We need a suction-side pool cleaner for people with a private pool and a filter pump they already own. They're tired of vacuuming by hand and don't want anything electric in the water. It should roam floor and walls on its own, including the curve between them (about 300 mm radius), and swallow leaves, grit and pebbles up to 10 mm. Count on 4 to 6 m³/h at 0.2 to 0.4 bar of suction, through 10 m of standard 38 mm (1½ inch) sectional hose with push-on cuffs. It has to start by itself at the low end, and it mustn't wind up the hose.

It runs four hours a day for a six-month season, in chlorinated water and full sun. Wearing parts should last that season, and the owner should be able to swap them without tools. People will haul it in by the hose with 100 N, pull sideways just as hard to work the hose off, and lift it off the floor with the pump running, which takes 250 N. Keep it under 2 kg dry and inside a 650 x 480 x 430 mm carton. It sells off the shelf, so make it look like a sea creature, not like plumbing.

Plan on 30,000 a year at a middle price, so cost matters but isn't everything. We have our own moulding presses and a toolroom with milling and turning, plus suppliers for rubber, foam, extrusions, sheet metal, castings, springs and standard hardware.

# The design

## Making a steady flow walk

The only power is water. At the low end, 4 m³/h is 0.00111 m³/s. The water moving in 10 m of hose then carries 1000 × 0.00111 × 10 = 11 N·s of momentum. Interrupting that flow jolts the cleaner toward its hose.

| Drive | For | Against |
|---|---|---|
| Turbine, gears and feet | Can be steered | Gears and bearings run in grit; blades must pass a 10 mm pebble |
| Hard swinging flapper | Simple | A pivot and seats that knock and wear; a pebble can wedge it |
| Soft tube that pinches itself shut | No pivot; gives way round debris | Flexes all day, so it must be easy to change |

I take the soft tube. At about six beats a second, four hours a day is 86,400 beats, or about 16 million in a 180-day season.

## Holding on in a 300 mm curve

A rigid plate 425 mm across would stand 88 mm off a 300 mm curve at its middle. So the skirt is a soft TPU disc, 425 mm over its tabs. Ten groups of eight hollow pleats, with walls of about 1 mm, let it bend. Ten upturned tabs help it over edges, and three 29 mm vents admit water if the rim seals.

The mouth must not seal either. A 97 mm bore at 0.4 bar would hold with 7,390 mm² × 0.04 MPa = 296 N, more than the 250 N lift. A wear ring on six steps therefore leaves gaps 12 mm high and about 31 mm wide.

## How far the body leans

The hose end lies 494 mm up the body's axis, which starts 17 mm above the floor.

| Lean from the floor | Result |
|---|---|
| 90° | The jolt pulls straight up; nothing moves it along the floor |
| 30° | About 649 mm long; no slack in 650 mm |
| 45° | 575 mm long, 380 mm tall |

At 45° the jolt is shared equally between forward and upward.

## The valve and its suction chamber

The diaphragm is 45 Shore A silicone, round at both ends and flattened to 35.6 × 12 mm between. That throat is 335 mm², so 4 m³/h runs at 3.3 m/s and lowers the pressure between the lips by ½ρv² = 5.5 kPa. They close, the flow stops, and they open again.

A snap-together cassette forms the chamber round it. The chamber feels the hose's suction through two slots and the gap between the internal tube and the outer pipe. This holds the lips open until the flow is fast enough. The tube is 32 mm outside and 28 mm inside.

A 50 × 3 mm O-ring seals the cassette in a 2.5 mm deep gland, a 17 % squeeze. Two ears on the diaphragm seal the cassette's seam out to that ring.

## One backbone from foot to hose

The outer pipe and foot are one ASA moulding, so the lifting load crosses no joint between the two. Two shell halves clamp five lugs of the pipe. The two middle lugs have round eyes and locate the shell; the others are slotted 0.7 mm for differences in shrinkage.

The loop handle is part of the halves, with about 70 mm of room for a hand at its deepest. Lifting with 250 N puts 250 × 0.26 m = 65 N·m into the pipe just above the foot. With a section modulus of 9.4 cm³, that is 7 MPa there. A little higher, where the wall thins to 2.6 mm, 60 N·m over 6.0 cm³ is 10 MPa. Stress gathers where the slanted pipe enters the foot: I estimate 22 MPa there, against a yield of about 45 MPa. Nine gussets stiffen the toe.

## A swivel that does not stick

A shouldered spigot turns in a 24 mm long sleeve. With 100 N sideways at the hose tip, 37 mm beyond the sleeve, its two ends carry about 254 N and 154 N. End play of 0.8 mm keeps that side pull off the thrust washer.

In a straight haul, two bayonet lugs of 10 × 4 mm carry 100 N at 100 / 80 = 1.3 MPa in shear. The journal has no seal, because a seal would drag. The price is a leak of up to an estimated 0.3 m³/h that bypasses the valve.

## Trim under water

About 180 cm³ of foam under the cover lifts the leaning body. A 69 g steel bar sits low, just over the foot. Together they should bring the submerged weight within the wear ring. Gill slots flood and drain the shell, and a small hole bleeds air from under the cover.

## What each piece is made of

At 30,000 a year, moulds pay for nearly every piece. All plastics are UV-stabilised grades.

| Pieces | Material | Process and what it asks of the shape |
|---|---|---|
| Shell halves | ASA | Moulded without slides; slots and bosses run along the mould's pull |
| Top cover | ASA | Moulded; slides for ring bore and hook slots |
| Outer pipe with foot | ASA | Moulded in two halves on three cores; grooves open toward the sides |
| Cassette halves (2 alike) | ASA | One mould; tongues change sides so that the halves fit each other |
| Spigot, hose cone | ASA | Moulded; same plastic, so they can be solvent-cemented |
| Disc, wear ring, fins, plugs | TPU | Moulded; soft enough to work over flanges or press home |
| Diaphragm | Silicone | Liquid silicone moulding; no seam along a fold |
| Retainer, neck band, diaphragm ring | PP | Moulded; slides for barbs and bayonet pockets |
| Thrust washer | HDPE | Moulded |
| Internal tube | PVC | Extruded and sawn |
| Float | Closed-cell foam | Pressed in a mould |
| Ballast | Stainless steel 316 | Sawn bar |
| Seven 3.5 × 13 mm screws; two O-rings | Stainless steel 316; EPDM | Bought |

## Building it, and taking it apart at the poolside

Roll the neck O-ring onto the pipe. Lay the pipe and ballast into the left half, close the right half, drive the screws and press in three plugs. Snap on the fins, then slide on the cover with its float. Build the swivel aside and twist it on by 30°. Snap the valve together and push it up through the foot until its retainer clicks. Finally work the disc and wear ring over their flanges.

The owner flexes off the wear ring first. The disc then works off its flange, and the valve comes out by two tabs in the mouth. The swivel untwists by hand, but its cemented cone means it is replaced as one assembly. There are no cables.

## Check against the brief

| Target | Verdict |
|---|---|
| Carton 650 × 480 × 430 mm | Met: 575 × 425 × 380 mm |
| Under 2 kg dry | To be tested; estimated at 1.6 kg |
| No electrics | Met |
| 38 mm hose cuff | Taper of 37.6 to 38.8 mm spans the nominal bore; grip under 100 N to be tested on the loosest and tightest cuffs |
| Hose does not wind up | Swivel turns endlessly; drag to be tested |
| Starts at 4 m³/h, with 0.2 to 0.4 bar | To be tested. I estimate 3.5 m³/h at the valve; the swivel leak may leave only 3.7. Harder silicone would use up this margin: at 50 Shore A, which its tolerance allows, it is about a fifth stiffer and would need some 3.8. Before release, its hardness must be capped lower or its wall thinned |
| Floor, walls and 300 mm curve | To be tested, with the underwater trim |
| Leaves, grit and 10 mm pebbles | To be tested: intake and resting throat are 12 mm high, but the disc's rim must ride over the pebble |
| 250 N lift | To be tested; estimated 22 MPa |
| 100 N haul or side pull | To be tested; estimated up to 25 MPa for the side pull |
| Chlorine, sun and wear for a season | To be tested, above all the diaphragm's 16 million beats and the wear ring, whose steps can lose only 2 mm before they stop a 10 mm pebble |
| Wearing parts changed without tools | None is needed by design; the hand forces are to be tested |
| Looks like a sea creature | Fins, ridges and gills; to be tested on buyers |
| 30,000 a year, middle price | Processes suit the volume; not costed |

design.py (build123d, millimetres) builds the pieces and their assembly, and ends with product, the parts list, where each made piece names the folder of its shop programs. Its other words: bodies: what moves as one, the first standing still; joins: how the copies of a body hold; joints: a tree, each at 0 in the pose drawn; order: each copy with the way it comes from, and how far; show: about six seconds of the product at work; limbs: a latch, tab or flap that bends as part of its piece; yearly: how many are made in a year; spec: the ratings, loads, sizes and flows of such a product; turn: leaves its place by turning. Part 1 of 2:

FILE: design.py
"""Suction-side disc pool cleaner with a diaphragm valve."""

import math
from bisect import bisect
from functools import cache
from itertools import accumulate

from build123d import *


# Foot, disc and wear ring stand in the floor's frame. All that leans is drawn in BODY: u (x) up the tube axis, y to the left, w (z) toward the back.
LEAN = 45
AXIS_Z = 17  # where the tube axis crosses the axis of the foot
COS, SIN = math.cos(math.radians(LEAN)), math.sin(math.radians(LEAN))
BODY = Plane(origin=(0, 0, AXIS_Z), x_dir=(-COS, 0, SIN), z_dir=(SIN, 0, COS))
DRAFT, PIN_DRAFT, RIB_DRAFT = (math.tan(math.radians(angle)) for angle in (1.5, 0.7, 0.55))
SHELL_Z = 30.6  # lower edge of halves and cover, just over the collar
NECK_U = 433  # where the halves meet the ring of the cover

# ---- Body halves
WALL = 2.5
# Barrel: u, half width, and w of the widest line, of the deck under the cover and of the belly.
BARREL = [(-45, 35, 6, 42, -33), (20, 37, 6, 45, -33.5), (70, 39, 6, 45.5, -35), (150, 42, 6, 45.5, -38.5), (220, 42.5, 7, 45.5, -37),
          (290, 41, 8, 45.5, -31.5), (340, 38.5, 7.5, 45, -32.5), (390, 35, 4, 40, -33), (440, 30.5, -0.5, 29.5, -30.5)]
# Handle: u, w of its outer edge, rounding of that edge, w of the inner edge of its side, w of the crown of the grip.
HANDLE = [(45, -26, 12, -6, 0), (70, -36, 11, -6, 0), (99, -44, 10, -6, 0), (128, -52.5, 8, -9, -2), (156, -63, 6.5, -21, -9), (195, -82.5, 5, -47.5, -26),
          (236, -103.5, 5, -74.5, -57.5), (262, -114.5, 5, -90.5, -82), (286, -121.5, 5, -103.5, -97.5), (310, -124.5, 5, -108, -102.5), (332, -121.5, 5, -101.5, -96.5), (348, -114.5, 5, -90, -85),
          (361, -105.5, 5.5, -75.5, -68.5), (373, -95, 6.5, -57, -48), (381, -86.5, 7, -37, -25), (388, -78.5, 8.5, -19, -10), (400, -65, 10.5, -8, -1), (416, -47, 14, -5, 1), (431, -28.5, 17, -3, 2)]
GRIP_HALF, GRIP_GROWTH = 12, 18.5  # half width at the elbow, and what it gains up to the barrel
ELBOW, ELBOW_W, ROOT_W = min(HANDLE, key=lambda row: row[1])[:2], -120, -12
BLEND, INNER_BLEND = 3.5, 4.5
# Ledge over each lower fin: u, half width, w of its underside, rise of the flank above, depth of the flank below.
LEDGE = [(-28, 50.5, 36.5, 0, 21), (-8, 51, 30, 0, 21), (24, 49.5, 19, 0, 21), (51, 47, 7.5, 0, 21), (64, 45.5, 1.5, 0, 21), (85, 42.5, -8.5, 5, 20), (105, 39, -19, 8, 17),
         (132, 34.5, -34, 8, 13), (152, 30.5, -45.5, 6, 10), (158, 27.5, -48.5, 4, 9), (163, 20, -51.5, 2, 9)]
LEDGE_H, LEDGE_LIP = 5, 3.5
# Gills, which flood and drain the shell: short tip, knee and long tip as (u, w).
GILLS = [((404.5, -29.5), (407, -18), (389, -10.5)), ((394.5, -35.5), (396, -22.5), (373.5, -15)),
         ((151, -32), (143, -15), (184, -7.5)), ((136, -23), (129.5, -7), (160, -2.5)), ((120, -11), (115.5, 0), (138, 2))]
GILL_TIP, GILL_KNEE = 1.1, 7.5
CRADLES, CRADLE_T = [98, 245, 362], 1.3  # u of the ribs that the screws draw onto the outer pipe, and their thickness
DECK_SCREWS, DECK_DROP = [45, *CRADLES], 8  # u of the screws under the cover, and their depth under the deck
GRIP_SCREWS = [(188, -60), (311, -112.5), (386, -58)]  # (u, w) of the plugged screws in the right side
LUG_T, LUG_HALF, LUG_FLANGE = 3, 9, (2, 9)  # lugs of the pipe, clamped between the bosses: thickness, half length, and thickness and reach of their flanges
DECK_EYE_R, GRIP_EYE_R = 4.8, 8
ROUND_EYES, EYE_SLOT = (GRIP_SCREWS[0][0], CRADLES[1]), 0.7  # u of the two middle lugs, which locate the shell; the other eyes are this much longer, for the scatter of shrinkage
SCREW_D, SCREW_L, SCREW_SEAT = 3.5, 13, 3.7  # thread-forming, stainless; the heads bear this far from the parting
PILOT_D, CLEAR_D, BOSS_D, WELL_D, WELL_BOSS_D, SPIGOT_D, SPIGOT_H = 2.8, 3.9, 7.4, 7.4, 11.4, 6, 1.2
LUG_BOSS_D = 8.6  # the left bosses that bear on a lug
PLUG_D, PLUG_H, PLUG_WALL, PLUG_GRIP, PLUG_BARB = 8.4, 4.5, 1.4, 0.15, (0.4, 1.4)  # the barb stands so far out and up
BALLAST_AT, BALLAST_D, BALLAST_L, BALLAST_PLAY = (20, 42), 18, 34, 0.25  # just over the foot, so that the weight under water falls within the wear ring

# ---- Top cover
COVER_WALL = 2.2
# Dome: u, half width, w of the shoulder and of the crown.
DOME = [(-50, 37, 33, 49.5), (-10, 38.3, 31, 59), (20, 38.7, 29.5, 64.3), (60, 39, 29.5, 68.5), (111, 38.9, 31.5, 70), (152, 37.7, 34.5, 70), (210, 36.3, 36, 67.5),
        (267, 35.4, 35, 63.5), (326, 32.5, 35.5, 57.5), (364, 30.5, 34.5, 53), (404, 26.5, 32, 46.5), (446, 21.9, 27.5, 38.8)]
VAULT = 0.97  # the share of an ellipse's width that the dome spans
# Cheeks: u, half width and w at the ledge, half width and w at the crease.
CHEEK = [(-42, 45, 41, 22, 47.5), (-28, 47, 37, 23.5, 49.5), (-14, 47.6, 33, 26, 50.3), (13, 46.9, 25, 30.5, 49.3), (40, 44.6, 14, 34.3, 45.5), (65, 42.3, 4, 38.2, 38.7), (84, 41.2, 4, 40.2, 30.3), (91, 37.5, 4, 36.5, 28)]
# Edge of the cover on the barrel: (u, w).
COVER_EDGE = [(64, 7), (73, 14.3), (82, 19.5), (111, 24.3), (152, 27.5), (210, 30.1), (267, 30.9), (326, 31.8), (364, 30.2), (404, 27.3), (445, 21.8)]
# Spine with the centre fin: u, w of the crest, flare of the root.
SPINE = [(-43, 54, 9), (-20, 60, 6), (2, 64.5, 1), (38, 69.5, 1), (76, 72.5, 1), (130, 73.3, 1), (182, 71.7, 1), (215, 69.5, 1), (244, 67.3, 1.5), (252, 67.7, 2.5), (259, 71, 3.5),
         (268, 79, 4), (275, 81, 4), (296, 77.3, 4), (334, 70.5, 4), (372, 59.7, 3.5), (399, 51, 3), (418, 45, 2), (428, 40.5, 2)]
FIN_CORE_U = (257, 395)  # the centre fin is hollow between these
# Ridges with the shoulder fins: u, y and w of the crest.
RIDGE = [(-41, 22.5, 50), (-5, 21, 57), (26, 19.3, 62), (86, 17, 66.3), (140, 17.5, 66.7), (174, 18.4, 65.3), (181, 18.6, 65.8), (191, 19, 69.7), (198, 19.2, 70.3),
         (243, 20, 64.5), (291, 20.7, 58.5), (371, 21, 47.3), (436, 18.5, 37)]
RIB_HALF = 1.3
# Side fins at the neck: the two ends of the root line, the angle over the y axis, the thickness at root and tip, and the outline as (u, height over the root).
SIDE_FIN_ROOT, SIDE_FIN_ANGLE, SIDE_FIN_T = ((431, 24, 26.3), (329, 32, 35.3)), 41, (3.6, 2.2)
SIDE_FIN = [(432, -1), (407, 25), (370, 18), (335, 5), (326, -3)]
RING_R, RING_BORE_R, RING_U = 31, 27.4, 439.5
NOSE = ((438, 28.5), (400, 76))  # the cone that blunts the dome: (u, radius)
BLEED_U, BLEED_D = 426.5, 2.5  # lets the air out from under the cover
# Hooks that slide under nibs in the halves: u of the nib, y of the inner face, w of the catch, and the window in the deck from w to w
CATCHES = [(125, 28, 17, 27.8, 37), (305, 23, 23, 32.9, 40)]
HOOK_W, HOOK_T, HOOK_TOE, HOOK_PLAY, NIB_W, NIB_H = 14, 1.7, 6, 0.2, 5, 3.5
HOOK_SHIFT, COVER_SLIDE = (HOOK_W - NIB_W) / 2, NIB_W + 1  # the cover comes free this far up the axis
FLOAT_U, FLOAT_HALF, FLOAT_W = (60, 330), 21, max(row[3] for row in BARREL) + 0.05  # between deck and dome

# ---- Lower fins: outline as (u, y), and the lift of the wing as (u, slope)
FIN = [(155, 29.5), (141, 40.5), (120, 49), (96, 57), (82, 66), (64, 79), (40, 86), (21, 82), (5, 74), (-2, 67), (-5, 59), (-5, 50)]
FIN_LIFT = [(-15, 0.03), (5, 0.08), (50, 0.25), (95, 0.16), (162, 0.05)]
FIN_GAP, FIN_T = 0.45, 2.5
TONGUES, TONGUE_W, TONGUE_L, BARB = [18, 66, 112], 14, 8, 0.7  # barbed, through slots under the ledge

# ---- Foot, moulded in one with the outer pipe: (radius, z)
MOUTH_R, GROOVE_R, COLLAR_R = 50.6, 53, 65
SOLE_FLANGE, DISC_FLANGE = (56.5, 14, 16), (58, 18.1, 20.1)  # radius, from z, to z
FLANGE_TAPER = math.tan(math.radians(3))  # the flange under the disc is drafted toward its rim, so that its root is as thick all round
COLLAR_Z, COLLAR_TOP, CEILING_Z, FOOT_TOP = 25.2, 27.9, 26.8, SHELL_Z - 0.4
MOUTH_FLAT = 48.6  # a flat on each side, where the two cores of the mouth meet
GUSSETS, GUSSET_PITCH, GUSSET_T, GUSSET_W = 9, 8, 2.4, 12  # ribs under the toe lead the pipe's load to the wall; they start at this w, behind the fingers

# ---- Outer pipe
SOCKET_R, SEAT_R, STOP_U, SOCKET_U = 31.4, 27.8, 56.7, 72  # its lower end takes the head of the cassette
ENTRY_R, LEAD_IN = 28.5, (47.8, 49.6)  # the O-ring passes the slanted mouth and the windows unsqueezed, and meets a cone between these u
WINDOW_U, WINDOW_L, WINDOW_W = 27, 6, 17  # for the barbs of the retainer
PIPE_BORE = [(STOP_U, 26.55), (181, 25.3), (202, 19.9), (420, 17.6)]  # (u, radius)
PIPE_WALL, HEAD_R, HEAD_BORE_R, PIPE_TOP = 2.6, 22.9, 19.5, 438.8
BAYONET_U, BAYONET_L, BAYONET_W, BAYONET_R, BAYONET_TURN = 424, 4, 10, HEAD_R + 2.3, 30  # two lugs on its head hold the neck band
BAYONET_PLAY = 0.2  # room under each lug, so that the band always turns home by hand
DETENT_U, DETENT_L, DETENT_W, DETENT_R, DETENT_WAY = 408, 2.5, 3, HEAD_R + 1.4, 6  # two ribs keep the band from turning back
NECK_RING_U, NECK_RING_D, NECK_RING_CORD, NECK_GLAND_W, NECK_GLAND_DEPTH = 434.5, 42, 2, 2.7, 1.7  # an O-ring on the head seals in the band
TUBE_D, TUBE_WALL, TUBE_U, TUBE_L, TUBE_PLAY = 32, 2, 162, 255, 0.4  # the internal tube is trapped between the diaphragm and three stops in the pipe

# ---- Valve
RETAINER_U, RETAINER_T, RETAINER_R = 44, 2.6, 24.4  # the ring of the retainer lies in a groove of the cassette, and draws it out
ARM_R, ARM_T, ARM_W, ARM_END = ENTRY_R - 0.1, 2.4, 13, -4  # its two pry tabs reach down into the mouth, where thumb and finger pinch them
PULL_R, PULL_T = 32, 2.4  # a ledge on each tab to pull by
BARB_R, BARB_U, BARB_L, BARB_W = ENTRY_R + 1, WINDOW_U + 0.05, 4.5, 7
CASSETTE_U, CASSETTE_END, CASSETTE_R, CHAMBER_R = RETAINER_U - 2.6, 175.2, 24.7, 22.5
CASSETTE_PLAY = 0.3  # short of its stop, so that the barbs always click home
LATCHES, LATCH_W, LATCH_T, LATCH_Y, LATCH_BARB, LATCH_DROP = [64, 150], 10, 1.8, 21.85, 1, 4.2  # hooks that snap the halves shut: u, width, thickness, outer face, barb, and its depth past the seam
LATCH_PLAY = 0.2  # room past each barb, so that all four click home
SEAM_LAPS, LAP_T, LAP_H, LAP_PLAY = [(73, 92, 1), (95, 119, -1), (122, 141, 1)], 0.9, 1.5, 0.1  # tongues on the seam: from u, to u, side
ORING_U, ORING_D, ORING_CORD, GLAND_W, GLAND_DEPTH = 51.3, 50, 3, 4.2, 2.5
EAR_W, EAR_T, EAR_SQUEEZE = 2.8, 2.4, 0.4  # two ears of the diaphragm seal the seam of the cassette, out to the O-ring
KEY_W, KEY_L, KEY_R, FUNNEL_W, FUNNEL_L = 3, 13, 27.3, 17, 8  # a funnel steers the key of each half, and with it the barbs to their windows
PORT_U, PORT_W, PORT_FLOOR = 140, 10, 20.6  # a slot out to the end of each half lets the hose's suction into the chamber
INLET_R, COLLAR_OUT_R = 13, 18.5
SKIN, TUBE_GRIP = 2.2, 0.55  # the wall of the diaphragm, and how far the tube stretches its collar
# The silicone is 45 Shore A (40 to 50): a harder one needs more flow to start beating
# Bore of the diaphragm: u, half width, half height. Pressed flat, it just clears the chamber.
THROAT = [(56, 13.2, 13.2), (64, 13.8, 12.4), (82, 16.3, 9), (102, 17.6, 6.2), (120, 17.8, 6), (138, 16.6, 9.7), (153, 14.3, 13.6), (158, 13.9, 13.9)]
LIP_U, LIP_HALF, LIP_ANGLE = (70, 121), 8, 6  # the flat sides, which pinch it nearly shut
DIAPHRAGM_RIBS, DIAPHRAGM_RIB_PITCH = 5, 4.6
CLAMP_U, CLAMP_L, CLAMP_T = 165.2, 4.6, 2  # the hard ring round its outlet

# ---- Swivel
JOURNAL_R, SWIVEL_BORE_R, SHOULDER_R, SWIVEL_PLAY = 16.5, 14.3, 19, 0.2  # it has no seal, which would make it stick; suction shuts its thrust face
SHOULDER_U = NECK_U - 0.75  # end play, so that a side pull is borne by the sleeve and cannot pinch the washer
SLEEVE_R, SLEEVE_TOP = 18.8, 457  # the bearing in the band, which reaches up into the hose cone
BAND_R, BAND_TOP = 29.2, 443.4
FLUTES, FLUTE_R, FLUTE_DEPTH, FLUTE_L = 24, 2.6, 1, 2.7  # the grip that the band is turned by
WASHER_U, WASHER_R, WASHER_T = 441.8, 26.3, 2  # in a recess of the band
FLANGE_U, SKIRT_U, SLOT_TOP = RING_U + 0.2, DETENT_U - 0.5, BAYONET_U + BAYONET_L + 0.4
CONE_U = WASHER_U + WASHER_T + 0.05
CONE_RIBS, CONE_RIB_PITCH, CONE_RIB_T = [28.4, 26.2, 24.1, 22.8], 7.3, 4
CONE_WAISTS = [23.6, 21.6, 20]
HOSE_R, TIP_R, TIP_U = 19.4, 18.8, 494  # taper for the push-on cuff of a 1 1/2 inch (38 mm) pool hose
HOSE_RINGS, HOSE_RING_PITCH, HOSE_RING_DEPTH = 5, 3.6, 0.25  # fine grooves that grip the cuff
SWIVEL_STOP, CEMENT_L, CEMENT_GAP = 485, 14, 0.04  # the spigot is solvent-cemented into a taper socket of the cone

# ---- Disc: (radius, z)
DISC_R, DISC_TURN = 212.5, -55
GROUPS, PLEATS, PLEAT_PITCH = 10, 8, 2.72
SECTOR, GROUP_ARC = 360 / GROUPS, (PLEATS - 1) * PLEAT_PITCH
HUB_R, HUB_T, HUB_Z, HUB_TOP = GROOVE_R + 0.6, 3, DISC_FLANGE[2] + 0.1, COLLAR_Z - 0.7  # runs in the groove of the foot
HUB_WEB_R = 60  # under the collar the disc rises to its hub, over the wear ring
BEAD_R, BEAD_Z = 69.5, 21.3
CENTRE = [(73, 18.7), (95, 17.6), (124, 13.2)]
PANEL = [(125.5, 11.5), (189, 1.5)]
CREST = [(120.5, 12.3), (149, 16.3), (205, 10)]  # a pleat rises in an arc to the second point and falls straight to the third
CREST_FALL = (CREST[1][1] - CREST[2][1]) / (CREST[2][0] - CREST[1][0])
PLEAT_HALF, PLEAT_DRAFT, PLEAT_ROUND, SLOT_START = 1.9, 0.06, 0.8, 128
PLEAT_END = ((196.5, -1), (205.6, 9.5))  # the crests overhang the valleys
CENTRE_T, MEMBRANE, PLEAT_WALL, TAB_T = 2.5, 1.5, 1.05, 2.2
TAB = [(184, 0.3, 1), (190, 2, 3), (200, 4.3, 10), (206, 6.2, 13), (215, 9.3, 13)]  # radius, z of the floor, width of the cove at each side
VENTS, VENT_D, VENT_R, VENT_TURN = 3, 29, 95, -4.5

# ---- Wear ring
WEAR_BORE_R, WEAR_R, WEAR_TOP = 48.5, SOLE_FLANGE[0] + 2.7, SOLE_FLANGE[2] + 1.9
STEPS, STEP_H, STEP_W, STEP_L = 6, 12, 6.5, 24  # the gaps between the steps pass whatever the throat of the diaphragm does


def curve(rows):
    """The sizes at any station, on smooth curves that pass through the rows and never overshoot them."""
    steps = [b[0] - a[0] for a, b in zip(rows, rows[1:])]
    rates = [[(q - p) / h for p, q in zip(a[1:], b[1:])] for a, b, h in zip(rows, rows[1:], steps)]
    slopes = [rates[0], *([2 * p * q / (p + q) if p * q > 0 else 0 for p, q in zip(a, b)] for a, b in zip(rates, rates[1:])), rates[-1]]

    def at(u):
        k = min(max(bisect([r[0] for r in rows], u) - 1, 0), len(steps) - 1)
        t, h = (u - rows[k][0]) / steps[k], steps[k]
        return [(1 + 2 * t) * (1 - t) ** 2 * a + t * (1 - t) ** 2 * h * p + t * t * (3 - 2 * t) * b + t * t * (t - 1) * h * q
                for a, b, p, q in zip(rows[k][1:], rows[k + 1][1:], slopes[k], slopes[k + 1])]

    return at


barrel_at, handle_at, ledge_at, dome_at = map(curve, (BARREL, HANDLE, LEDGE, DOME))


def through(section, rows, step, start=0, end=0):
    """A smooth solid lofted through section(u), at even steps from start after the first row to end before the last."""
    first, last, sizes = rows[0][0] + start, rows[-1][0] - end, curve(rows)
    fine = [first + (last - first) * k / 400 for k in range(401)]
    run = [0, *accumulate(math.hypot(b - a, 0.4 * max(abs(q - p) for p, q in zip(sizes(a), sizes(b)))) for a, b in zip(fine, fine[1:]))]
    least, place = round(run[-1] / step), curve(list(zip(run, fine)))
    for count in range(least, least + 12):
        solid = Solid.make_loft([section(place(run[-1] * k / count)[0]) for k in range(count + 1)])
        if all(e.geom_adaptor().Degree() <= 3 for e in solid.edges().filter_by(GeomType.BSPLINE)):  # a higher degree ripples at the ends
            break
    return solid


def spline(points):
    """The spline that these points control."""
    degree = min(len(points) - 1, 3)
    spans = len(points) - degree
    return Edge.make_bspline(points, [0] * degree + list(range(spans + 1)) + [spans] * degree, degree)


def outline(u, *runs):
    """A closed section at u. Each run is a corner or the control points of a spline, in (y, w); straight lines join the runs."""
    edges = []
    for run, following in zip(runs, runs[1:] + runs[:1]):
        if len(run) > 1:
            edges.append(spline([(u, y, w) for y, w in run]))
        edges.append(Edge.make_line((u, *run[-1]), (u, *following[0])))
    return Wire(edges)


def both_sides(run, y=0):
    """A run and its mirror image about y, as one."""
    return [(y + a, w) for a, w in run] + [(y - a, w) for a, w in run[::-1] if a]


def turned(profile, axis=Axis.X):
    """A solid of revolution from its outline: (u, radius) about Axis.X, (radius, z) about Axis.Z."""
    return Solid.revolve(Face(Wire.make_polygon([(a, 0, b) for a, b in profile])), 360, axis)


def post(at, d, y0, y1, draft=PIN_DRAFT):
    """A drafted boss or pin along y at (u, w), d across at y0."""
    base = Plane((at[0], y0, at[1]), x_dir=(0.6, 0, 0.8), z_dir=(0, 1, 0))
    return Solid.make_cone(d / 2, d / 2 + draft * (y1 - y0), y1 - y0, base) if draft else Solid.make_cylinder(d / 2, y1 - y0, base)


def bar(corners, y0, y1, draft=PIN_DRAFT):
    """A drafted rib or window along y, with these corners (u, w) at y0."""
    u, w, grow = *(sum(c) / len(corners) for c in zip(*corners)), draft * (y1 - y0)
    far = [(a + math.copysign(grow, a - u), y1, b + math.copysign(grow, b - w)) for a, b in corners]
    return Solid.make_loft([Wire.make_polygon([(a, y0, b) for a, b in corners]), Wire.make_polygon(far)], True)


def oblong(u, length, low, high):
    return [(u - length / 2, low), (u + length / 2, low), (u + length / 2, high), (u - length / 2, high)]


def below(z):
    """Everything under that height over the floor, in BODY."""
    return BODY.location.inverse() * Solid.make_box(400, 400, 150, Plane((-200, -200, z - 150)))


def paired(solids):
    return [s for solid in solids for s in (solid, solid.mirror(Plane.XZ))]


# ---------------------------------------------------------------- body halves
def barrel(wall=0):
    def section(u):
        half, mid, deck, belly = barrel_at(u)
        past = 2  # the oval is centred past the parting, which gives deck and belly their draft
        a, up, down = half + past - wall, deck - mid - wall, mid - belly - wall
        quarter = [(0, 1), (0.175, 1), (0.523, 0.906), (0.906, 0.523)]
        return outline(u, [(a * y - past, mid + up * w) for y, w in quarter] + [(1.047 * a - past, mid)] + [(a * y - past, mid - down * w) for y, w in quarter[::-1]])

    return through(section, BARREL, 25, start=wall, end=-wall)


def grip_half(u, w):
    """Half width of the handle, which tapers from the barrel to the elbow."""
    return (GRIP_HALF + GRIP_GROWTH * (max(w - ELBOW_W, 0) / (ROOT_W - ELBOW_W)) ** 1.5) * (1 + (barrel_at(u)[0] - BARREL[1][1]) / 55)


def handle(wall=0):
    def inside(u, column, way):
        return way * max(way * handle_at(u + wall * math.sin(k / 10))[column] + wall * math.cos(k / 10) for k in range(-15, 16))

    def section(u):
        past, corner = 3 + wall / 5, handle_at(u)[1] - 0.6 * wall
        edge, crown = inside(u, 0, 1), inside(u, 3, -1)
        cheek = inside(u, 2, -1) + 0.4 * wall
        side = [(grip_half(u, w) - wall, w) for w in (edge + corner + (cheek - edge - corner) * k / 3 for k in range(4))]
        low, high = side[0][0], side[-1][0]
        return outline(u, [(-past, edge - 0.05 * past), (low - corner, edge + 0.05 * (low - corner)), (low - 0.25 * corner, edge + 0.05 * low + 0.1 * corner), *side],
                       [(0.85 * high, cheek + 0.36 * (crown - cheek)), (0.45 * high, crown - 0.05 * high), (-past, crown + 0.05 * past)])

    return through(section, HANDLE, 5.5, start=wall, end=1.5 * wall)


def barrel_and_handle(wall=0):
    """The two as one, blended where they meet; inside, only the sharp lower junction needs it."""
    with BuildPart() as part:
        add(barrel(wall))
        add(handle(wall))
        last = ELBOW[0] if wall else HANDLE[-2][0]
        fillet(part.edges(Select.NEW).filter_by(lambda e: (e @ 0.5).X < last and (e @ 0.5).Y > 0), INNER_BLEND if wall else BLEND)
    return part.part


def ledge(wall=0):
    def section(u):
        y, w, rise, depth = ledge_at(u)
        seat, top, low = y - LEDGE_LIP, w + LEDGE_H, w - FIN_GAP - FIN_T
        if wall:
            return outline(u, [(seat - wall, top - 2.8 + 0.1 * rise), (y - 12, top - 2.4 + rise), (8, top + 1 + 1.2 * rise)], [(8, w - depth + 3.5), (y - 14, w - 0.3 * depth - 2), (seat - wall, low - 0.8)])
        nose = [(y - 1, w + 0.1), (y + 0.7, w + 0.6), (y + 0.7, top - 1), (y - 2, top), (y - 6, top + 0.1 + 0.35 * rise), (y - 11, top + 0.5 + 1.3 * rise), (5, top + 4 + 1.4 * rise)]
        return outline(u, nose, [(5, w - depth), (y - 13, w - 0.35 * depth - 4.5), (seat + 0.1, low - 2)], [(seat, w)])

    return through(section, LEDGE, 5, start=0.4 * wall, end=4 * wall)


def gill(short_tip, knee, long_tip):
    """A slot shaped like a boomerang, widest at the knee."""
    a, k, b = (Vector(u, 0, w) for u, w in (short_tip, knee, long_tip))
    inward = ((a - k).normalized() + (b - k).normalized()).normalized()
    across = [n if n.dot(inward) > 0 else -n for n in (Vector(0, 1, 0).cross(tip - k).normalized() for tip in (a, b))]
    wires = []
    for y in (15, 48):
        grow, up = (y - 15) * PIN_DRAFT, Vector(0, y, 0)
        sides = []
        for way, reach in ((-1, 0.4 * GILL_KNEE + grow), (1, 0.6 * GILL_KNEE + grow)):
            off = [n * way * (GILL_TIP / 2 + grow) for n in across]
            ends = [tip + (tip - k).normalized() * grow + o for tip, o in zip((a, b), off)]
            sides.append([p + up for p in (ends[0], (a + k) / 2 + off[0] * 1.8, k + inward * way * reach, k + (b - k) * 0.3 + off[1] * 1.4, ends[1])])
        wires.append(Wire([*map(spline, sides), *(Edge.make_line(sides[0][i], sides[1][i]) for i in (0, -1))]))
    return Solid.make_loft(wires, True)


def tongue_slot(u):
    ends = [(a, ledge_at(a)[1] - FIN_GAP) for a in (u - TONGUE_W / 2 - 0.2, u + TONGUE_W / 2 + 0.2)]
    seat = fin_seat(u)
    return bar([(a, w - FIN_T - 0.15) for a, w in ends] + [(a, w + 0.15) for a, w in ends[::-1]], seat - 6, seat + 3, 0)


def pipe_radius(u):
    (u0, r0), (u1, r1) = next(pair for pair in zip(PIPE_BORE, PIPE_BORE[1:]) if u <= pair[1][0])
    return r0 + (r1 - r0) * (u - u0) / (u1 - u0) + PIPE_WALL


def ballast_pocket(depth):
    return post(BALLAST_AT, BALLAST_D + 0.9, -2, depth, -PIN_DRAFT)


def boss_face(at):
    """How far the bosses of a screw stand back from the parting."""
    return LUG_T / 2 if at in LUGS else 0


# (u, w) of every screw and of those that clamp a lug of the pipe, and (u, y, w) of the seats of the plugs.
SCREWS = [(u, barrel_at(u)[2] - DECK_DROP) for u in DECK_SCREWS] + GRIP_SCREWS
LUGS = SCREWS[:len(DECK_SCREWS) + 1]
PLUG_SEATS = [(u, grip_half(u, w) - PLUG_H - 0.4, w) for u, w in GRIP_SCREWS]


@cache
def half_outside():
    """What both halves have outside, drawn on the left."""
    with BuildPart() as part:
        add(barrel_and_handle())
        add(ledge())
        add(post(BALLAST_AT, BALLAST_D + 2 * WALL, -2, BALLAST_L / 2 + WALL, -PIN_DRAFT))
        add(below(SHELL_Z), mode=Mode.SUBTRACT)
        with Locations((NECK_U - 0.2, 0, 0)):
            Box(600, 100, 300, align=(Align.MAX, Align.MIN, Align.CENTER), mode=Mode.INTERSECT)
        add([gill(*g) for g in GILLS], mode=Mode.SUBTRACT)
        add([tongue_slot(u) for u in TONGUES], mode=Mode.SUBTRACT)
        add([bar(oblong(u + HOOK_SHIFT + COVER_SLIDE / 2, HOOK_W + COVER_SLIDE + 1.4, low, high), 8, 40) for u, _, _, low, high in CATCHES], mode=Mode.SUBTRACT)
    return part.part


@cache
def half_room():
    """The room inside both halves, less cradles, nibs and the seat of the ballast."""
    with BuildPart() as fittings:
        for u in CRADLES:
            add(bar(oblong(u, CRADLE_T, -pipe_radius(u) - 2, barrel_at(u)[2]), LUG_T / 2 + 0.3, 50, RIB_DRAFT))
            with Locations((u, 0, 0)):
                Cylinder(pipe_radius(u), 10, rotation=(0, 90, 0), mode=Mode.SUBTRACT)
        add([post(at, BOSS_D - 0.4, -1, 45, 0) for at in SCREWS], mode=Mode.SUBTRACT)
        for u, y, catch, _, _ in CATCHES:
            add(bar(oblong(u, NIB_W, catch, catch + NIB_H), y - 0.5, y + 15))
            add(bar(oblong(u + HOOK_SHIFT + 1, HOOK_W - 3, catch + 1, catch + 2.2), y + HOOK_T + HOOK_PLAY, y + 15))  # the hook bears on this shelf, which centres the cover
        add(post(BALLAST_AT, BALLAST_D + 3.4, 8, 36))
        add(ballast_pocket(37), mode=Mode.SUBTRACT)
    with BuildPart() as part:
        add(barrel_and_handle(WALL))
        add(ledge(WALL))
        add(fittings.part, mode=Mode.SUBTRACT)
        add(ballast_pocket(BALLAST_L / 2 + BALLAST_PLAY))
    return part.part


def pilot(at):
    """The hole for a screw, cored down to the wall."""
    return post(at, PILOT_D + 0.1, -2, 33, -RIB_DRAFT)


def spigots():
    """The ends of the left bosses, which locate the right half and the lugs of the pipe."""
    return [post(at, SPIGOT_D, -SPIGOT_H, boss_face(at) + 0.5) - pilot(at) for at in SCREWS]


@cache
def left_room():
    with BuildPart() as bosses:
        add([post(at, LUG_BOSS_D if at in LUGS else BOSS_D, boss_face(at), 32) for at in SCREWS])
        add([bar(oblong(u, 1.4, w, w + DECK_DROP), LUG_T / 2 + 1, 30) for u, w in SCREWS[:1]])
        add([pilot(at) for at in SCREWS], mode=Mode.SUBTRACT)
    with BuildPart() as part:
        add(half_room())
        add(bosses.part, mode=Mode.SUBTRACT)
    return part.part


def make_left_half():
    with BuildPart() as part:
        add(half_outside())
        add(left_room(), mode=Mode.SUBTRACT)
        add(spigots())
    return part.part


@cache
def right_room():
    with BuildPart() as bosses:
        add([post(at, WELL_BOSS_D, boss_face(at), 36) for at in SCREWS])
        add([post(at, SPIGOT_D + 0.45, -1, SPIGOT_H, -PIN_DRAFT) for at in SCREWS if at not in LUGS], mode=Mode.SUBTRACT)
        add([post(at, CLEAR_D, 0, SCREW_SEAT, 0) for at in SCREWS], mode=Mode.SUBTRACT)
    with BuildPart() as part:
        add(half_room())
        add(bosses.part, mode=Mode.SUBTRACT)
    return part.part


@cache
def right_outside():
    with BuildPart() as part:
        add(half_outside())
        add([post(at, WELL_D, SCREW_SEAT, 36) for at in SCREWS], mode=Mode.SUBTRACT)
        add([post((u, w), PLUG_D, y, 37, 0) for u, y, w in PLUG_SEATS], mode=Mode.SUBTRACT)
    return part.part


def make_right_half():
    with BuildPart() as part:
        add(right_outside())
        add(right_room(), mode=Mode.SUBTRACT)
        mirror(about=Plane.XZ, mode=Mode.REPLACE)
    return part.part


def make_plug():
    r, barb, crest = PLUG_D / 2 + PLUG_GRIP, PLUG_D / 2 + PLUG_BARB[0], PLUG_BARB[1]
    with BuildPart() as part:
        with BuildSketch(Plane.XZ):
            Polygon((0, PLUG_H), (r, PLUG_H), (r, crest + 0.3), (barb, crest), (r - 0.4, 0), (r - PLUG_WALL, 0), (r - PLUG_WALL - 0.1, PLUG_H - PLUG_WALL), (0, PLUG_H - PLUG_WALL), align=None)
        revolve(axis=Axis.Z)
    return part.part


def make_screw():
    head_r, head_h, point = 3.3, 2.9, 2.8
    with BuildPart() as part:
        with BuildSketch(Plane.XZ):
            Polygon((0, -SCREW_L), (0.35, -SCREW_L), (SCREW_D / 2, point - SCREW_L), (SCREW_D / 2, 0), (head_r, 0), (head_r, 1.7), (2.25, head_h), (0, head_h), align=None)
        revolve(axis=Axis.Z)
        with BuildSketch(Plane.XY.offset(head_h)):
            Rectangle(3.6, 0.8)
            Rectangle(0.8, 3.6)
        extrude(amount=-1.6, mode=Mode.SUBTRACT)
    return part.part


def make_ballast():
    with BuildPart() as part:
        Cylinder(BALLAST_D / 2, BALLAST_L)
    return part.part


# ---------------------------------------------------------------- top cover
def dome_height(u, y, wall=0):
    half, shoulder, crown = dome_at(u)
    half, shoulder, crown, spring = half - wall, shoulder - 0.2 * wall, crown - wall, math.sqrt(1 - VAULT ** 2)
    return shoulder + (crown - shoulder) * (math.sqrt(1 - (VAULT * y / half) ** 2) - spring) / (1 - spring)


def dome(wall=0):
    def section(u):
        half, spring = dome_at(u)[0] - wall, math.acos(VAULT)
        across = [half / VAULT * math.cos(spring + (math.pi - 2 * spring) * k / 10) for k in range(11)]
        vault = [Vector(u, y, dome_height(u, y, wall)) for y in across]
        skirt = [vault[-1], *(Vector(u, way * (half + 40 * DRAFT), vault[0].Z - 40) for way in (-1, 1)), vault[0]]
        return Wire([Edge.make_spline(vault, parameters=list(range(11))), *map(Edge.make_line, skirt, skirt[1:])])

    return through(section, DOME, 25, start=wall)


def cheeks(wall=0):
    def section(u):
        y0, w0, y1, w1 = curve(CHEEK)(u)
        y0, w0, y1, w1 = y0 - wall, w0 - 0.4 * wall, y1 - 0.9 * wall, w1 - wall
        side = [(y0, w0), (y0 + 0.12 * (y1 - y0), w0 + 0.5 * (w1 - w0)), (y0 + 0.5 * (y1 - y0), w0 + 0.82 * (w1 - w0)), (y1, w1)]
        foot = (y0 + 14 * DRAFT, w0 - 14)
        return outline(u, [foot], side, [(-y, w) for y, w in side[::-1]], [(-foot[0], foot[1])])

    return through(section, CHEEK, 4, start=wall, end=0.3 * wall)


def blade(u, y, crest, flare, depth):
    """Section of a rib on the dome: a round crest, drafted flanks and a flared root."""
    base = min(dome_height(u, y), crest - 1.5)
    high = crest - base
    return outline(u, both_sides([(RIB_HALF + 0.7 + 1.6 * flare, base - depth), (RIB_HALF + 0.3 + 0.03 * high + 0.3 * flare, base - 0.3), (RIB_HALF + 0.15 + 0.02 * high, base + 0.45 * high),
                                  (RIB_HALF, crest - 0.3), (0.6 * RIB_HALF, crest)], y))


def fin_core():
    """A groove under the centre fin, which keeps its root from sinking."""

    def section(u):
        base = dome_height(u, 0)
        top = base + 0.4 * (curve(SPINE)(u)[0] - base) - 1.8
        return outline(u, [(-2.4, base - 4)], [(2.4, base - 4)], [(0.6, top)], [(-0.6, top)])

    return through(section, SPINE, 10, *(abs(u - row[0]) for u, row in zip(FIN_CORE_U, (SPINE[0], SPINE[-1]))))


def side_fin_plane():
    top, low = (Vector(*p) for p in SIDE_FIN_ROOT)
    along, out = (top - low).normalized(), Vector(0, math.cos(math.radians(SIDE_FIN_ANGLE)), math.sin(math.radians(SIDE_FIN_ANGLE)))
    return Plane(low - along * low.X, x_dir=along, z_dir=along.cross(out))


def side_fin():
    plane, (root, tip), high = side_fin_plane(), SIDE_FIN_T, SIDE_FIN[1][1]
    with BuildPart() as part:
        with BuildSketch(plane) as sketch:
            Polygon((SIDE_FIN[0][0], -5), *SIDE_FIN, (SIDE_FIN[-1][0], -5), align=None)
            for corner, radius in zip(SIDE_FIN[1:4], (10, 150, 14)):
                fillet(sketch.vertices().sort_by_distance(corner)[0], radius)
        extrude(amount=root, both=True)
        with BuildSketch(Plane(plane.origin, x_dir=-plane.z_dir, z_dir=plane.x_dir)):
            Polygon(*both_sides([((root + (tip - root) * h / high) / 2, h) for h in (-6, high + 1)]), align=None)
        extrude(amount=RING_U, mode=Mode.INTERSECT)
    return part.part


def past_nose(back=0):
    (u0, r0), (u1, r1) = NOSE
    return turned([(u0 - back, 0), (u0 - back, r0), (u1 - back, r1), (u1 - back, 90), (u0 + 20, 90), (u0 + 20, 0)]).rotate(Axis.X, 180)


def past_neck(low):
    """All beyond the drafted back face of the ring, from w = low up."""
    face = [(NECK_U + (RING_R - w) * PIN_DRAFT, w) for w in (low, 100)]
    return bar([*face, (500, 100), (500, low)], -100, 100, 0)


@cache
def cover_outside():
    with BuildPart() as part:
        add(dome())
        add(through(lambda u: blade(u, 0, *curve(SPINE)(u), 4), SPINE, 7))
        add(paired([through(lambda u: blade(u, *curve(RIDGE)(u), 0, 7), RIDGE, 7)]))
        add(past_nose(), mode=Mode.SUBTRACT)
        add(cheeks())
        add(paired([side_fin()]))
        with Locations((BLEED_U, 0, 40)):
            Cylinder(BLEED_D / 2, 20, mode=Mode.SUBTRACT)
    return part.part


def cover_ring():
    with BuildPart() as part:
        add(turned([(NECK_U - 2, RING_BORE_R - 1), (NECK_U - 2, RING_R + 0.3), (RING_U - 1, RING_R - 0.5), (RING_U, RING_R - 1.5), (RING_U, RING_BORE_R - 1)]).rotate(Axis.X, 90))
        add(past_neck(-50), mode=Mode.INTERSECT)
    return part.part


def ring_bore():
    return turned([(NECK_U - 1, 0), (NECK_U - 1, RING_BORE_R - 0.05), (RING_U + 1, RING_BORE_R + 0.05), (RING_U + 1, 0)]).rotate(Axis.X, 90) & past_neck(-50)


def hook_slots(reach=2 * HOOK_T):
    """The slots of the left hooks: open toward the foot, with a lead-in for the nib."""
    side = [(NIB_H / 2 + HOOK_PLAY + flare, u) for u, flare in ((-NIB_W / 2 - 1, 0.9), (-NIB_W / 2 + 1, 0), (NIB_W / 2 + 0.5, 0))]
    return [bar([(u + a, w) for w, a in both_sides(side, catch + NIB_H / 2)], y - 1, y + reach, 0) for u, y, catch, _, _ in CATCHES]


@cache
def cover_hollow():
    """All that lies inside the cover and under its edge, less the hooks and the stops of the float."""
    on_ledge = [(u, ledge_at(u)[1] + LEDGE_H + 0.45) for u in range(-24, 60, 10)]
    on_barrel = [(u, curve(COVER_EDGE)(u)[0]) for u in sorted([68, 94, 130, 180] + [u for u, _ in COVER_EDGE])]
    with BuildPart() as under:
        with BuildSketch(Plane.XZ):
            with BuildLine():
                Spline(*on_ledge, on_barrel[0])
                Spline(*on_barrel)
                Polyline(on_barrel[-1], (490, on_barrel[-1][1]), (490, -80), (on_ledge[0][0], -80), on_ledge[0])
            make_face()
        extrude(amount=95, both=True)
        add(below(SHELL_Z))
    with BuildPart() as part:
        add(dome(COVER_WALL))
        add(past_nose(3), mode=Mode.SUBTRACT)
        add(cheeks(COVER_WALL))
        add(fin_core())
        add(under.part)
        add(past_neck(0), mode=Mode.SUBTRACT)
        for u, y, catch, _, _ in CATCHES:
            end = catch - HOOK_TOE
            add(paired([Solid.make_loft([Wire.make_polygon([(a, b, w) for a, b in oblong(u + HOOK_SHIFT, HOOK_W + 2 * grow, y - grow, y + HOOK_T + grow - lead)])
                                         for w, grow, lead in ((end, -0.07, 0.7), (end + 2, -0.05, 0), (end + 47, 0.45, 0))], True)]), mode=Mode.SUBTRACT)
        for u in (FLOAT_U[0] - 1, FLOAT_U[1] + 1):
            low = barrel_at(u)[2] + 2.5
            add(Solid.make_loft([Wire.make_polygon([(a, b, w) for a, b in oblong(u, t, -10 - t, 10 + t)]) for w, t in ((low, 1.1), (low + 25, 1.7))], True), mode=Mode.SUBTRACT)
    return part.part


def make_top_cover():
    with BuildPart() as part:
        add(cover_outside())
        add(cover_hollow(), mode=Mode.SUBTRACT)
        add(cover_ring())
        add([ring_bore(), *paired(hook_slots())], mode=Mode.SUBTRACT)
    return part.part


def make_float():
    with BuildPart() as part:
        with BuildSketch(Plane.XY.offset(FLOAT_W)):
            with Locations((sum(FLOAT_U) / 2, 0)):
                RectangleRounded(FLOAT_U[1] - FLOAT_U[0], 2 * FLOAT_HALF, 16)
        extrude(amount=26, taper=2)
        add(dome(COVER_WALL + 0.1), mode=Mode.INTERSECT)
    return part.part


# ---------------------------------------------------------------- lower fins
def fin_sheet(top, bottom):
    """The twisted sheet that a fin is cut from, between two heights under the ledge."""

    def section(u):
        (y, w, _, _), lift = ledge_at(u), curve(FIN_LIFT)(u)[0]
        y = max(y, FIN[0][1])
        line = [(10, w), (y - 6, w), (y - 2, w), (y + 2, w), (y + 6, w + 4 * lift), (120, w + (118 - y) * lift)]
        return outline(u, [(a, b + top) for a, b in line], [(a, b + bottom) for a, b in line[::-1]])

    return through(section, FIN_LIFT, 12)


def fin_seat(u):
    return ledge_at(u)[0] - LEDGE_LIP


@cache
def fin_plan():
    root = [(u, fin_seat(u) + 0.15) for u in range(FIN[-1][0], FIN[0][0] + 1, 10)]
    with BuildPart() as part:
        with BuildSketch(Plane.XY.offset(-70)):
            with BuildLine():
                Spline(*FIN)
                Line(FIN[-1], root[0])
                Spline(*root)
                Line(root[-1], FIN[0])
            make_face()
            for u in TONGUES:
                side = [(TONGUE_W / 2, 2), (TONGUE_W / 2, -WALL - 0.2), (TONGUE_W / 2 + 0.2 + BARB, -WALL - 0.3), (TONGUE_W / 2 - 1, -TONGUE_L)]
                Polygon(*[(a, fin_seat(a) + y) for a, y in both_sides(side, u)][::-1], align=None)
        extrude(amount=130)
    return part.part


def make_left_fin():
    with BuildPart() as part:
        add(fin_plan())
        add(fin_sheet(-FIN_GAP, -FIN_GAP - FIN_T), mode=Mode.INTERSECT)
    return part.part


def make_right_fin():
    with BuildPart() as part:
        add(make_left_fin())
        mirror(about=Plane.XZ, mode=Mode.REPLACE)
    return part.part


# ---------------------------------------------------------------- foot and pipe
def mouth():
    """The room under the ceiling of the foot, carried on down, less its gussets."""
    sole, top = SOLE_FLANGE[1] + 0.4, CEILING_Z + 1
    gusset = Solid.make_loft([Wire.make_polygon([(x, y, z) for x, y in oblong(GUSSET_W / SIN + AXIS_Z - z + MOUTH_R / 2, MOUTH_R, -t / 2, t / 2)]) for z, t in ((sole, GUSSET_T - 0.6), (top, GUSSET_T))], True)
    with BuildPart() as part:
        with BuildSketch(Plane.XZ):
            Polygon((0, 0), (MOUTH_R + 6 * PIN_DRAFT, 0), (MOUTH_R - 0.25, CEILING_Z - 1.2), (MOUTH_R - 1.5, CEILING_Z), (0, CEILING_Z), align=None)
        revolve(axis=Axis.Z)
        with BuildSketch(Plane.YZ):
            Polygon(*both_sides([(MOUTH_FLAT + (sole - z) * DRAFT, z) for z in (-1, top)]), align=None)
        extrude(amount=COLLAR_R, both=True, mode=Mode.INTERSECT)
        with GridLocations(0, GUSSET_PITCH, 1, GUSSETS):
            add(gusset, mode=Mode.SUBTRACT)
    return part.part


def foot():
    """The outside of the foot: collar, and the flanges for disc and wear ring."""
    (sole_r, sole, sole_top), (disc_r, disc_low, disc_top) = SOLE_FLANGE, DISC_FLANGE
    steps, taper = [(0, sole), (sole_r, sole), (sole_r, sole_top + 1), (COLLAR_R, sole_top + 1)], (disc_r - GROOVE_R) * FLANGE_TAPER
    collar = [(COLLAR_R, COLLAR_TOP), (COLLAR_R - 1.2, COLLAR_TOP + 0.8), (GROOVE_R - 3, FOOT_TOP + 0.5), (0, FOOT_TOP + 0.5)]
    with BuildPart() as grooves:  # they open toward each side, for draft
        with BuildSketch(Plane.YZ):
            Polygon(*both_sides([(0, sole_top), (70, sole_top - 70 * RIB_DRAFT), (70, COLLAR_Z + 70 * RIB_DRAFT), (0, COLLAR_Z)]), align=None)
        extrude(amount=70, both=True)
        with BuildSketch(Plane.XZ):
            Polygon((0, 0), (GROOVE_R, 0), (GROOVE_R, disc_low), (disc_r, disc_low + taper), (disc_r, disc_top - taper), (GROOVE_R, disc_top), (GROOVE_R, FOOT_TOP), (0, FOOT_TOP), align=None)
        revolve(axis=Axis.Z, mode=Mode.SUBTRACT)
    with BuildPart() as part:
        with BuildSketch(Plane.XZ):
            Polygon(*steps, *collar, align=None)
        revolve(axis=Axis.Z)
        add(grooves.part, mode=Mode.SUBTRACT)
        with BuildSketch(Plane.YZ):  # its top falls toward each side, for draft
            Polygon(*both_sides([(70, 0), (70, FOOT_TOP - 70 * RIB_DRAFT), (0, FOOT_TOP)]), align=None)
        extrude(amount=70, both=True, mode=Mode.INTERSECT)
    return part.part


def lug(u, w):
    """A web from the pipe out to the screw at (u, w), with an eye for the spigot of its boss and a flange on each edge."""
    (thick, reach), way, eye = LUG_FLANGE, math.copysign(1, w), DECK_EYE_R if w > 0 else GRIP_EYE_R
    root = TUBE_D / 2 * way
    with BuildPart() as part:
        with BuildSketch(Plane.XZ):
            with Locations((u, (root + w) / 2)):
                Rectangle(2 * LUG_HALF, abs(w - root))
            with Locations((u, w)):
                for d, mode in ((2 * eye, Mode.ADD), (SPIGOT_D + 0.3, Mode.SUBTRACT)):
                    if u in ROUND_EYES:
                        Circle(d / 2, mode=mode)
                    else:
                        SlotCenterToCenter(EYE_SLOT, d, mode=mode)
        extrude(amount=LUG_T / 2, both=True)
        for edge in (u - LUG_HALF + thick / 2 + 0.3, u + LUG_HALF - thick / 2 - 0.3):
            base = math.sqrt(pipe_radius(edge) ** 2 - reach ** 2) * way - way
            add(paired([Solid.make_loft([Wire.make_polygon([(a, y, b) for a, b in oblong(edge, t, root, top)])
                                         for y, t, top in ((LUG_T / 4, thick, w - way), (reach, thick - 2 * reach * PIN_DRAFT, base))], True)]))
    return part.part


def keyways():
    """A slot for each key of the cassette, which opens as a funnel toward the foot."""
    sections = ((STOP_U - 1, FUNNEL_W), (STOP_U + FUNNEL_L, KEY_W + 0.6), (STOP_U + KEY_L + 0.5, KEY_W + 0.4))
    slot = Solid.make_loft([Wire.make_polygon([(u, y, w) for y, w in oblong(0, width, -SOCKET_R, SOCKET_R)]) for u, width in sections], True)
    return slot & turned([(STOP_U - 2, 0), (STOP_U - 2, KEY_R + 0.4), (SOCKET_U, KEY_R + 0.2), (SOCKET_U, 0)]).rotate(Axis.X, 90)


def pipe_guides():
    """Three ribs that centre the internal tube and leave the gap round it open; each ends in a stop over the tube's end."""
    end, stop, r = PIPE_BORE[-1][0], TUBE_U + TUBE_L + TUBE_PLAY, TUBE_D / 2 + 0.2
    ramp = [(end - 45, 18.4, 0.6), (end - 25, r + 0.25, 0.8), (stop, r, 1.05)]
    step = [(stop, r - TUBE_WALL + 0.2, 1.05), (end, r - TUBE_WALL + 0.2, 1.05)]
    ribs = [Solid.make_loft([Wire.make_polygon([(u, y, w) for y, w in oblong(0, 2 * half, low, 18.9)]) for u, low, half in sections], True) for sections in (ramp, step)]
    return [rib.rotate(Axis.X, 120 * k) for rib in ribs for k in range(3)]


def pipe_inside():
    """The bore of the outer pipe, on through the foot, with the seat of the O-ring, the stop and keyways of the cassette and the guides of the tube."""
    seat = [(-90, 0), (-90, ENTRY_R + 1.35), (LEAD_IN[0], ENTRY_R), (LEAD_IN[1], SEAT_R + 0.03), (STOP_U, SEAT_R - 0.06)]
    head = [(PIPE_BORE[-1][0] + 3, HEAD_BORE_R - 0.1), (PIPE_TOP + 1, HEAD_BORE_R + 0.1), (PIPE_TOP + 1, 0)]
    with BuildPart() as part:
        with BuildSketch(Plane.XY):
            Polygon(*[*seat, *PIPE_BORE, *head][::-1], align=None)
        revolve(axis=Axis.X)
        add(keyways())
        add(pipe_guides(), mode=Mode.SUBTRACT)
    return part.part


def pipe_outside():
    neck, root, half = PIPE_BORE[-1][0], HEAD_R + SWIVEL_PLAY - NECK_GLAND_DEPTH, NECK_GLAND_W / 2
    outside = [(-40, 0), (-40, SOCKET_R), (STOP_U - 4, SOCKET_R), (SOCKET_U, KEY_R + PIPE_WALL), *((u, pipe_radius(u)) for u in (SOCKET_U + 4, PIPE_BORE[1][0], PIPE_BORE[2][0], neck - 3))]
    gland = [(NECK_RING_U - half - 0.1, HEAD_R), (NECK_RING_U - half, root), (NECK_RING_U + half, root), (NECK_RING_U + half + 0.1, HEAD_R)]
    head = [(neck + 3, HEAD_R), *gland, (PIPE_TOP - 1, HEAD_R), (PIPE_TOP, HEAD_R - 0.5), (PIPE_TOP, 0)]
    bayonet = bar(oblong(BAYONET_U + BAYONET_L / 2, BAYONET_L, -BAYONET_W / 2, BAYONET_W / 2), HEAD_R - 2, BAYONET_R + 1, -PIN_DRAFT) & turned([(neck, 0), (neck, BAYONET_R), (PIPE_TOP, BAYONET_R), (PIPE_TOP, 0)])
    detent = [(DETENT_W / 2 + 0.7, pipe_radius(DETENT_U) - 1), (DETENT_W / 2, DETENT_R - 0.8), (DETENT_W / 2 - 0.8, DETENT_R)]
    with BuildPart() as part:
        with BuildSketch(Plane.XY):
            Polygon(*[*outside, *head][::-1], align=None)
        revolve(axis=Axis.X)
        add(below(CEILING_Z + 1), mode=Mode.SUBTRACT)
        add(BODY.location.inverse() * foot())
        add([*paired([bayonet]), *(lug(*at) for at in LUGS)])
        with BuildSketch(Plane.YZ.offset(DETENT_U)):
            Polygon(*both_sides(detent), align=None)
            mirror(about=Plane.XZ)
        extrude(amount=DETENT_L)
        with BuildSketch(Plane.XZ.offset(ENTRY_R - 3), mode=Mode.PRIVATE) as window:
            with Locations((WINDOW_U + WINDOW_L / 2, 0)):
                SlotOverall(WINDOW_W, WINDOW_L, rotation=90)
        add(paired([extrude(window.sketch, 6.5, taper=-0.7, mode=Mode.PRIVATE)]), mode=Mode.SUBTRACT)
    return part.part


def make_outer_pipe():
    with BuildPart() as part:
        add(pipe_outside())
        add(BODY.location.inverse() * mouth(), mode=Mode.SUBTRACT)
        add(pipe_inside(), mode=Mode.SUBTRACT)
    return part.part


def make_internal_tube():
    with BuildPart() as part:
        with BuildSketch(Plane.YZ):
            Circle(TUBE_D / 2)
            Circle(TUBE_D / 2 - TUBE_WALL, mode=Mode.SUBTRACT)
        extrude(amount=TUBE_L)
    return part.part

# ---------------------------------------------------------------- valve
def throat(wall=0):
    def section(u):
        y, w = curve(THROAT)(u)
        return Wire([Edge.make_ellipse(y + wall + 0.01, w + wall, Plane((u, 0, 0), x_dir=(0, 1, 0), z_dir=(1, 0, 0)))])

    return through(section, THROAT, 8, start=0.2 * wall, end=0.2 * wall)


def diaphragm_bore():
    first, last, socket = THROAT[0][0] + 0.2, THROAT[-1][0] - 0.2, TUBE_D / 2 - TUBE_GRIP
    with BuildPart() as part:
        add(throat())
        add(turned([(30, 0), (30, INLET_R + 1.6), (RETAINER_U - 3, INLET_R + 1.6), (RETAINER_U + 1, INLET_R + 0.6), (first, INLET_R + 0.4), (first, 0)]))
        add(turned([(last, 0), (last, INLET_R + 1.2), (TUBE_U, INLET_R + 1.2), (TUBE_U, socket), (CLAMP_U + CLAMP_L + 2, socket), (CLAMP_U + CLAMP_L + 3, socket + 0.9), (185, socket + 0.9), (185, 0)]))
    return part.part


def diaphragm_outside():
    neck, after = INLET_R + 3, CLAMP_U + CLAMP_L + 0.05
    low, high = RETAINER_U + RETAINER_T + 0.05, ORING_U - EAR_W / 2  # the inlet flange lies between the retainer and the land of the cassette
    with BuildPart() as part:
        add(throat(SKIN))
        add(turned([(RETAINER_U - 3, 0), (RETAINER_U - 3, neck - 0.3), (RETAINER_U - 2, neck), (low, neck), (low + 0.1, neck + 3), (high, neck + 3), (high, neck),
                    (THROAT[0][0] + 2, neck), (THROAT[0][0] + 2, 0)]))
        add(turned([(THROAT[-1][0] - 3, 0), (THROAT[-1][0] - 3, COLLAR_OUT_R - 1.5), (THROAT[-1][0] - 1, COLLAR_OUT_R), (CLAMP_U - 4.9, COLLAR_OUT_R), (CLAMP_U - 4.8, COLLAR_OUT_R + 1.5), (CLAMP_U - 0.1, COLLAR_OUT_R + 1.5),
                    (CLAMP_U - 0.05, COLLAR_OUT_R), (after, COLLAR_OUT_R), (after + 0.1, COLLAR_OUT_R + 0.9), (after + 1.5, COLLAR_OUT_R + 0.9), (after + 3, COLLAR_OUT_R - 0.4), (after + 3, 0)]))
        with Locations((ORING_U, 0, 0)):
            Box(EAR_W, 2 * (SEAT_R - GLAND_DEPTH), EAR_T)
        for k in range(DIAPHRAGM_RIBS):  # they keep the outlet end from folding in
            y = (k - (DIAPHRAGM_RIBS - 1) / 2) * DIAPHRAGM_RIB_PITCH
            high = math.sqrt((COLLAR_OUT_R - 2) ** 2 - y * y)
            with BuildSketch(Plane.XZ.offset(y)):
                Polygon((122, 4), (122, -4), (130, 1 - high), (THROAT[-1][0] - 2, -high), (THROAT[-1][0] - 2, high), (130, high - 1), align=None)
            extrude(amount=0.9, both=True)
    return part.part


def make_diaphragm():
    with BuildPart() as part:
        add(diaphragm_outside())
        add(diaphragm_bore(), mode=Mode.SUBTRACT)
    return part.part


def make_diaphragm_ring():
    r = COLLAR_OUT_R - 0.1
    with BuildPart() as part:
        with BuildSketch(Plane.XY):
            Polygon((0, r + 0.4), (0.4, r), (CLAMP_L, r + 0.05), (CLAMP_L, r + CLAMP_T - 0.05), (0, r + CLAMP_T), align=None)
        revolve(axis=Axis.X)
    return part.part


def cassette_outside():
    head, root = SEAT_R - 0.25, SEAT_R - GLAND_DEPTH
    return [(CASSETTE_U - 1, 0), (CASSETTE_U - 1, head - 1), (CASSETTE_U + 1.5, head), (ORING_U - GLAND_W / 2 - 0.1, head), (ORING_U - GLAND_W / 2, root), (ORING_U + GLAND_W / 2, root), (ORING_U + GLAND_W / 2 + 0.1, head),
            (STOP_U - CASSETTE_PLAY - 0.5, head), (STOP_U - CASSETTE_PLAY - 0.1, head - 0.3), (STOP_U - CASSETTE_PLAY, CASSETTE_R), (CASSETTE_END - 1.2, CASSETTE_R), (CASSETTE_END + 1, CASSETTE_R - 2.2), (CASSETTE_END + 1, 0)]


def cassette_inside():
    """The chamber, with the groove for the retainer and the lands that grip both collars of the diaphragm."""
    neck, outlet, top = INLET_R + 2.6, CLAMP_U - 5, RETAINER_U + RETAINER_T
    groove = [(RETAINER_U - 0.15, CHAMBER_R), (RETAINER_U - 0.1, RETAINER_R + 0.2), (top + 0.05, RETAINER_R + 0.2), (top + 0.1, CHAMBER_R)]
    return [(CASSETTE_U - 3, 0), (CASSETTE_U - 3, CHAMBER_R), *groove, (ORING_U - 1.8, CHAMBER_R), (ORING_U - 1.2, neck), (ORING_U + 1.2, neck), (ORING_U + 1.8, CHAMBER_R),
            (outlet - 2.1, CHAMBER_R), (outlet - 1.7, COLLAR_OUT_R - 0.3), (outlet - 0.2, COLLAR_OUT_R - 0.3), (outlet + 0.2, CHAMBER_R), (CASSETTE_END - 2.6, CHAMBER_R), (CASSETTE_END - 2, TUBE_D / 2 + 0.4),
            (CASSETTE_END + 3, TUBE_D / 2 + 0.4), (CASSETTE_END + 3, 0)]


def upright(u, length, y0, y1, w0, w1, draft=0):
    """A block about u, from y0 to y1 at w0, which grows by its draft up to w1."""
    return Solid.make_loft([Wire.make_polygon([(a, b, w) for a, b in oblong(u, length + 2 * grow, min(y0, y1) - grow, max(y0, y1) + grow)]) for w, grow in ((w0, 0), (w1, (w1 - w0) * draft))], True)


def cassette_tongues():
    """They change sides, so that two like halves locate each other both ways."""
    return [upright((start + end) / 2, end - start, way * (CHAMBER_R + 0.1), way * (CHAMBER_R + 0.1 + LAP_T), -LAP_H, 0.5) for start, end, way in SEAM_LAPS]


def cassette_rebates():
    """What is sunk into the seam: room for the other half's tongues, for the ears of the diaphragm and for the tabs of the retainer."""
    laps = [upright((start + end) / 2, end - start + 4 * LAP_PLAY, -way * (CHAMBER_R - 1), -way * (CHAMBER_R + 0.1 + LAP_T + LAP_PLAY), -1, LAP_H + 0.2) for start, end, way in SEAM_LAPS]
    ears = upright(ORING_U, EAR_W + 1, -SEAT_R, SEAT_R, -1, (EAR_T - EAR_SQUEEZE) / 2)
    tabs = upright(CASSETTE_U, 2 * (RETAINER_U + RETAINER_T + 0.3 - CASSETTE_U), -SOCKET_R, SOCKET_R, -1, ARM_W / 2 + 0.15, -PIN_DRAFT)
    return [*laps, ears, tabs]


def latch_slot(u):
    """Frees a hook from the wall, and lets the steel through to its barb."""
    return upright(u, LATCH_W + 2.4, LATCH_Y - LATCH_T + 0.3, SOCKET_R, -LATCH_DROP - 0.3, 20, PIN_DRAFT)


def latch(u):
    """A hook inside the wall. Its barb snaps into a window of the other half, where a thumbnail frees it."""
    lean, tip = 20 * PIN_DRAFT, -LATCH_DROP - 3
    barb = [(LATCH_Y - LATCH_T, tip), (LATCH_Y - 0.3, tip), (LATCH_Y + LATCH_BARB, -LATCH_DROP - 0.6), (LATCH_Y + LATCH_BARB, -LATCH_DROP), (LATCH_Y, -LATCH_DROP)]
    with BuildPart() as part:
        with BuildSketch(Plane.YZ.offset(u)):
            Polygon(*barb, (LATCH_Y - lean, 16), (LATCH_Y - LATCH_T - lean, 16), align=None)
        extrude(amount=LATCH_W, both=True)
        add(upright(u, LATCH_W, 0, SOCKET_R, tip - 1, 20, -PIN_DRAFT), mode=Mode.INTERSECT)
        with Locations((u, 0, 0)):
            Cylinder(CASSETTE_R - 0.3, 2 * LATCH_W, rotation=(0, 90, 0), mode=Mode.INTERSECT)
    return part.part


def latch_window(u):
    return upright(u, LATCH_W + 0.6, -SOCKET_R, LATCH_T + 0.4 - LATCH_Y, LATCH_DROP - LATCH_PLAY, 20, PIN_DRAFT)


def cassette_key():
    side = [(KEY_W / 2, STOP_U - 1), (KEY_W / 2, STOP_U + KEY_L - 1.5), (0.5, STOP_U + KEY_L)]
    return Solid.extrude(Face(Wire.make_polygon([(u, y, KEY_R) for y, u in both_sides(side)])), (0, 0, CASSETTE_R - 1 - KEY_R))


def cassette_port():
    return Solid.make_loft([Wire.make_polygon([(u, y, PORT_FLOOR + up) for u, y in oblong(CASSETTE_END, 2 * (CASSETTE_END - PORT_U + grow), -PORT_W / 2 - grow, PORT_W / 2 + grow)])
                            for up, grow in ((0, 0), (6, 6 * DRAFT))], True)
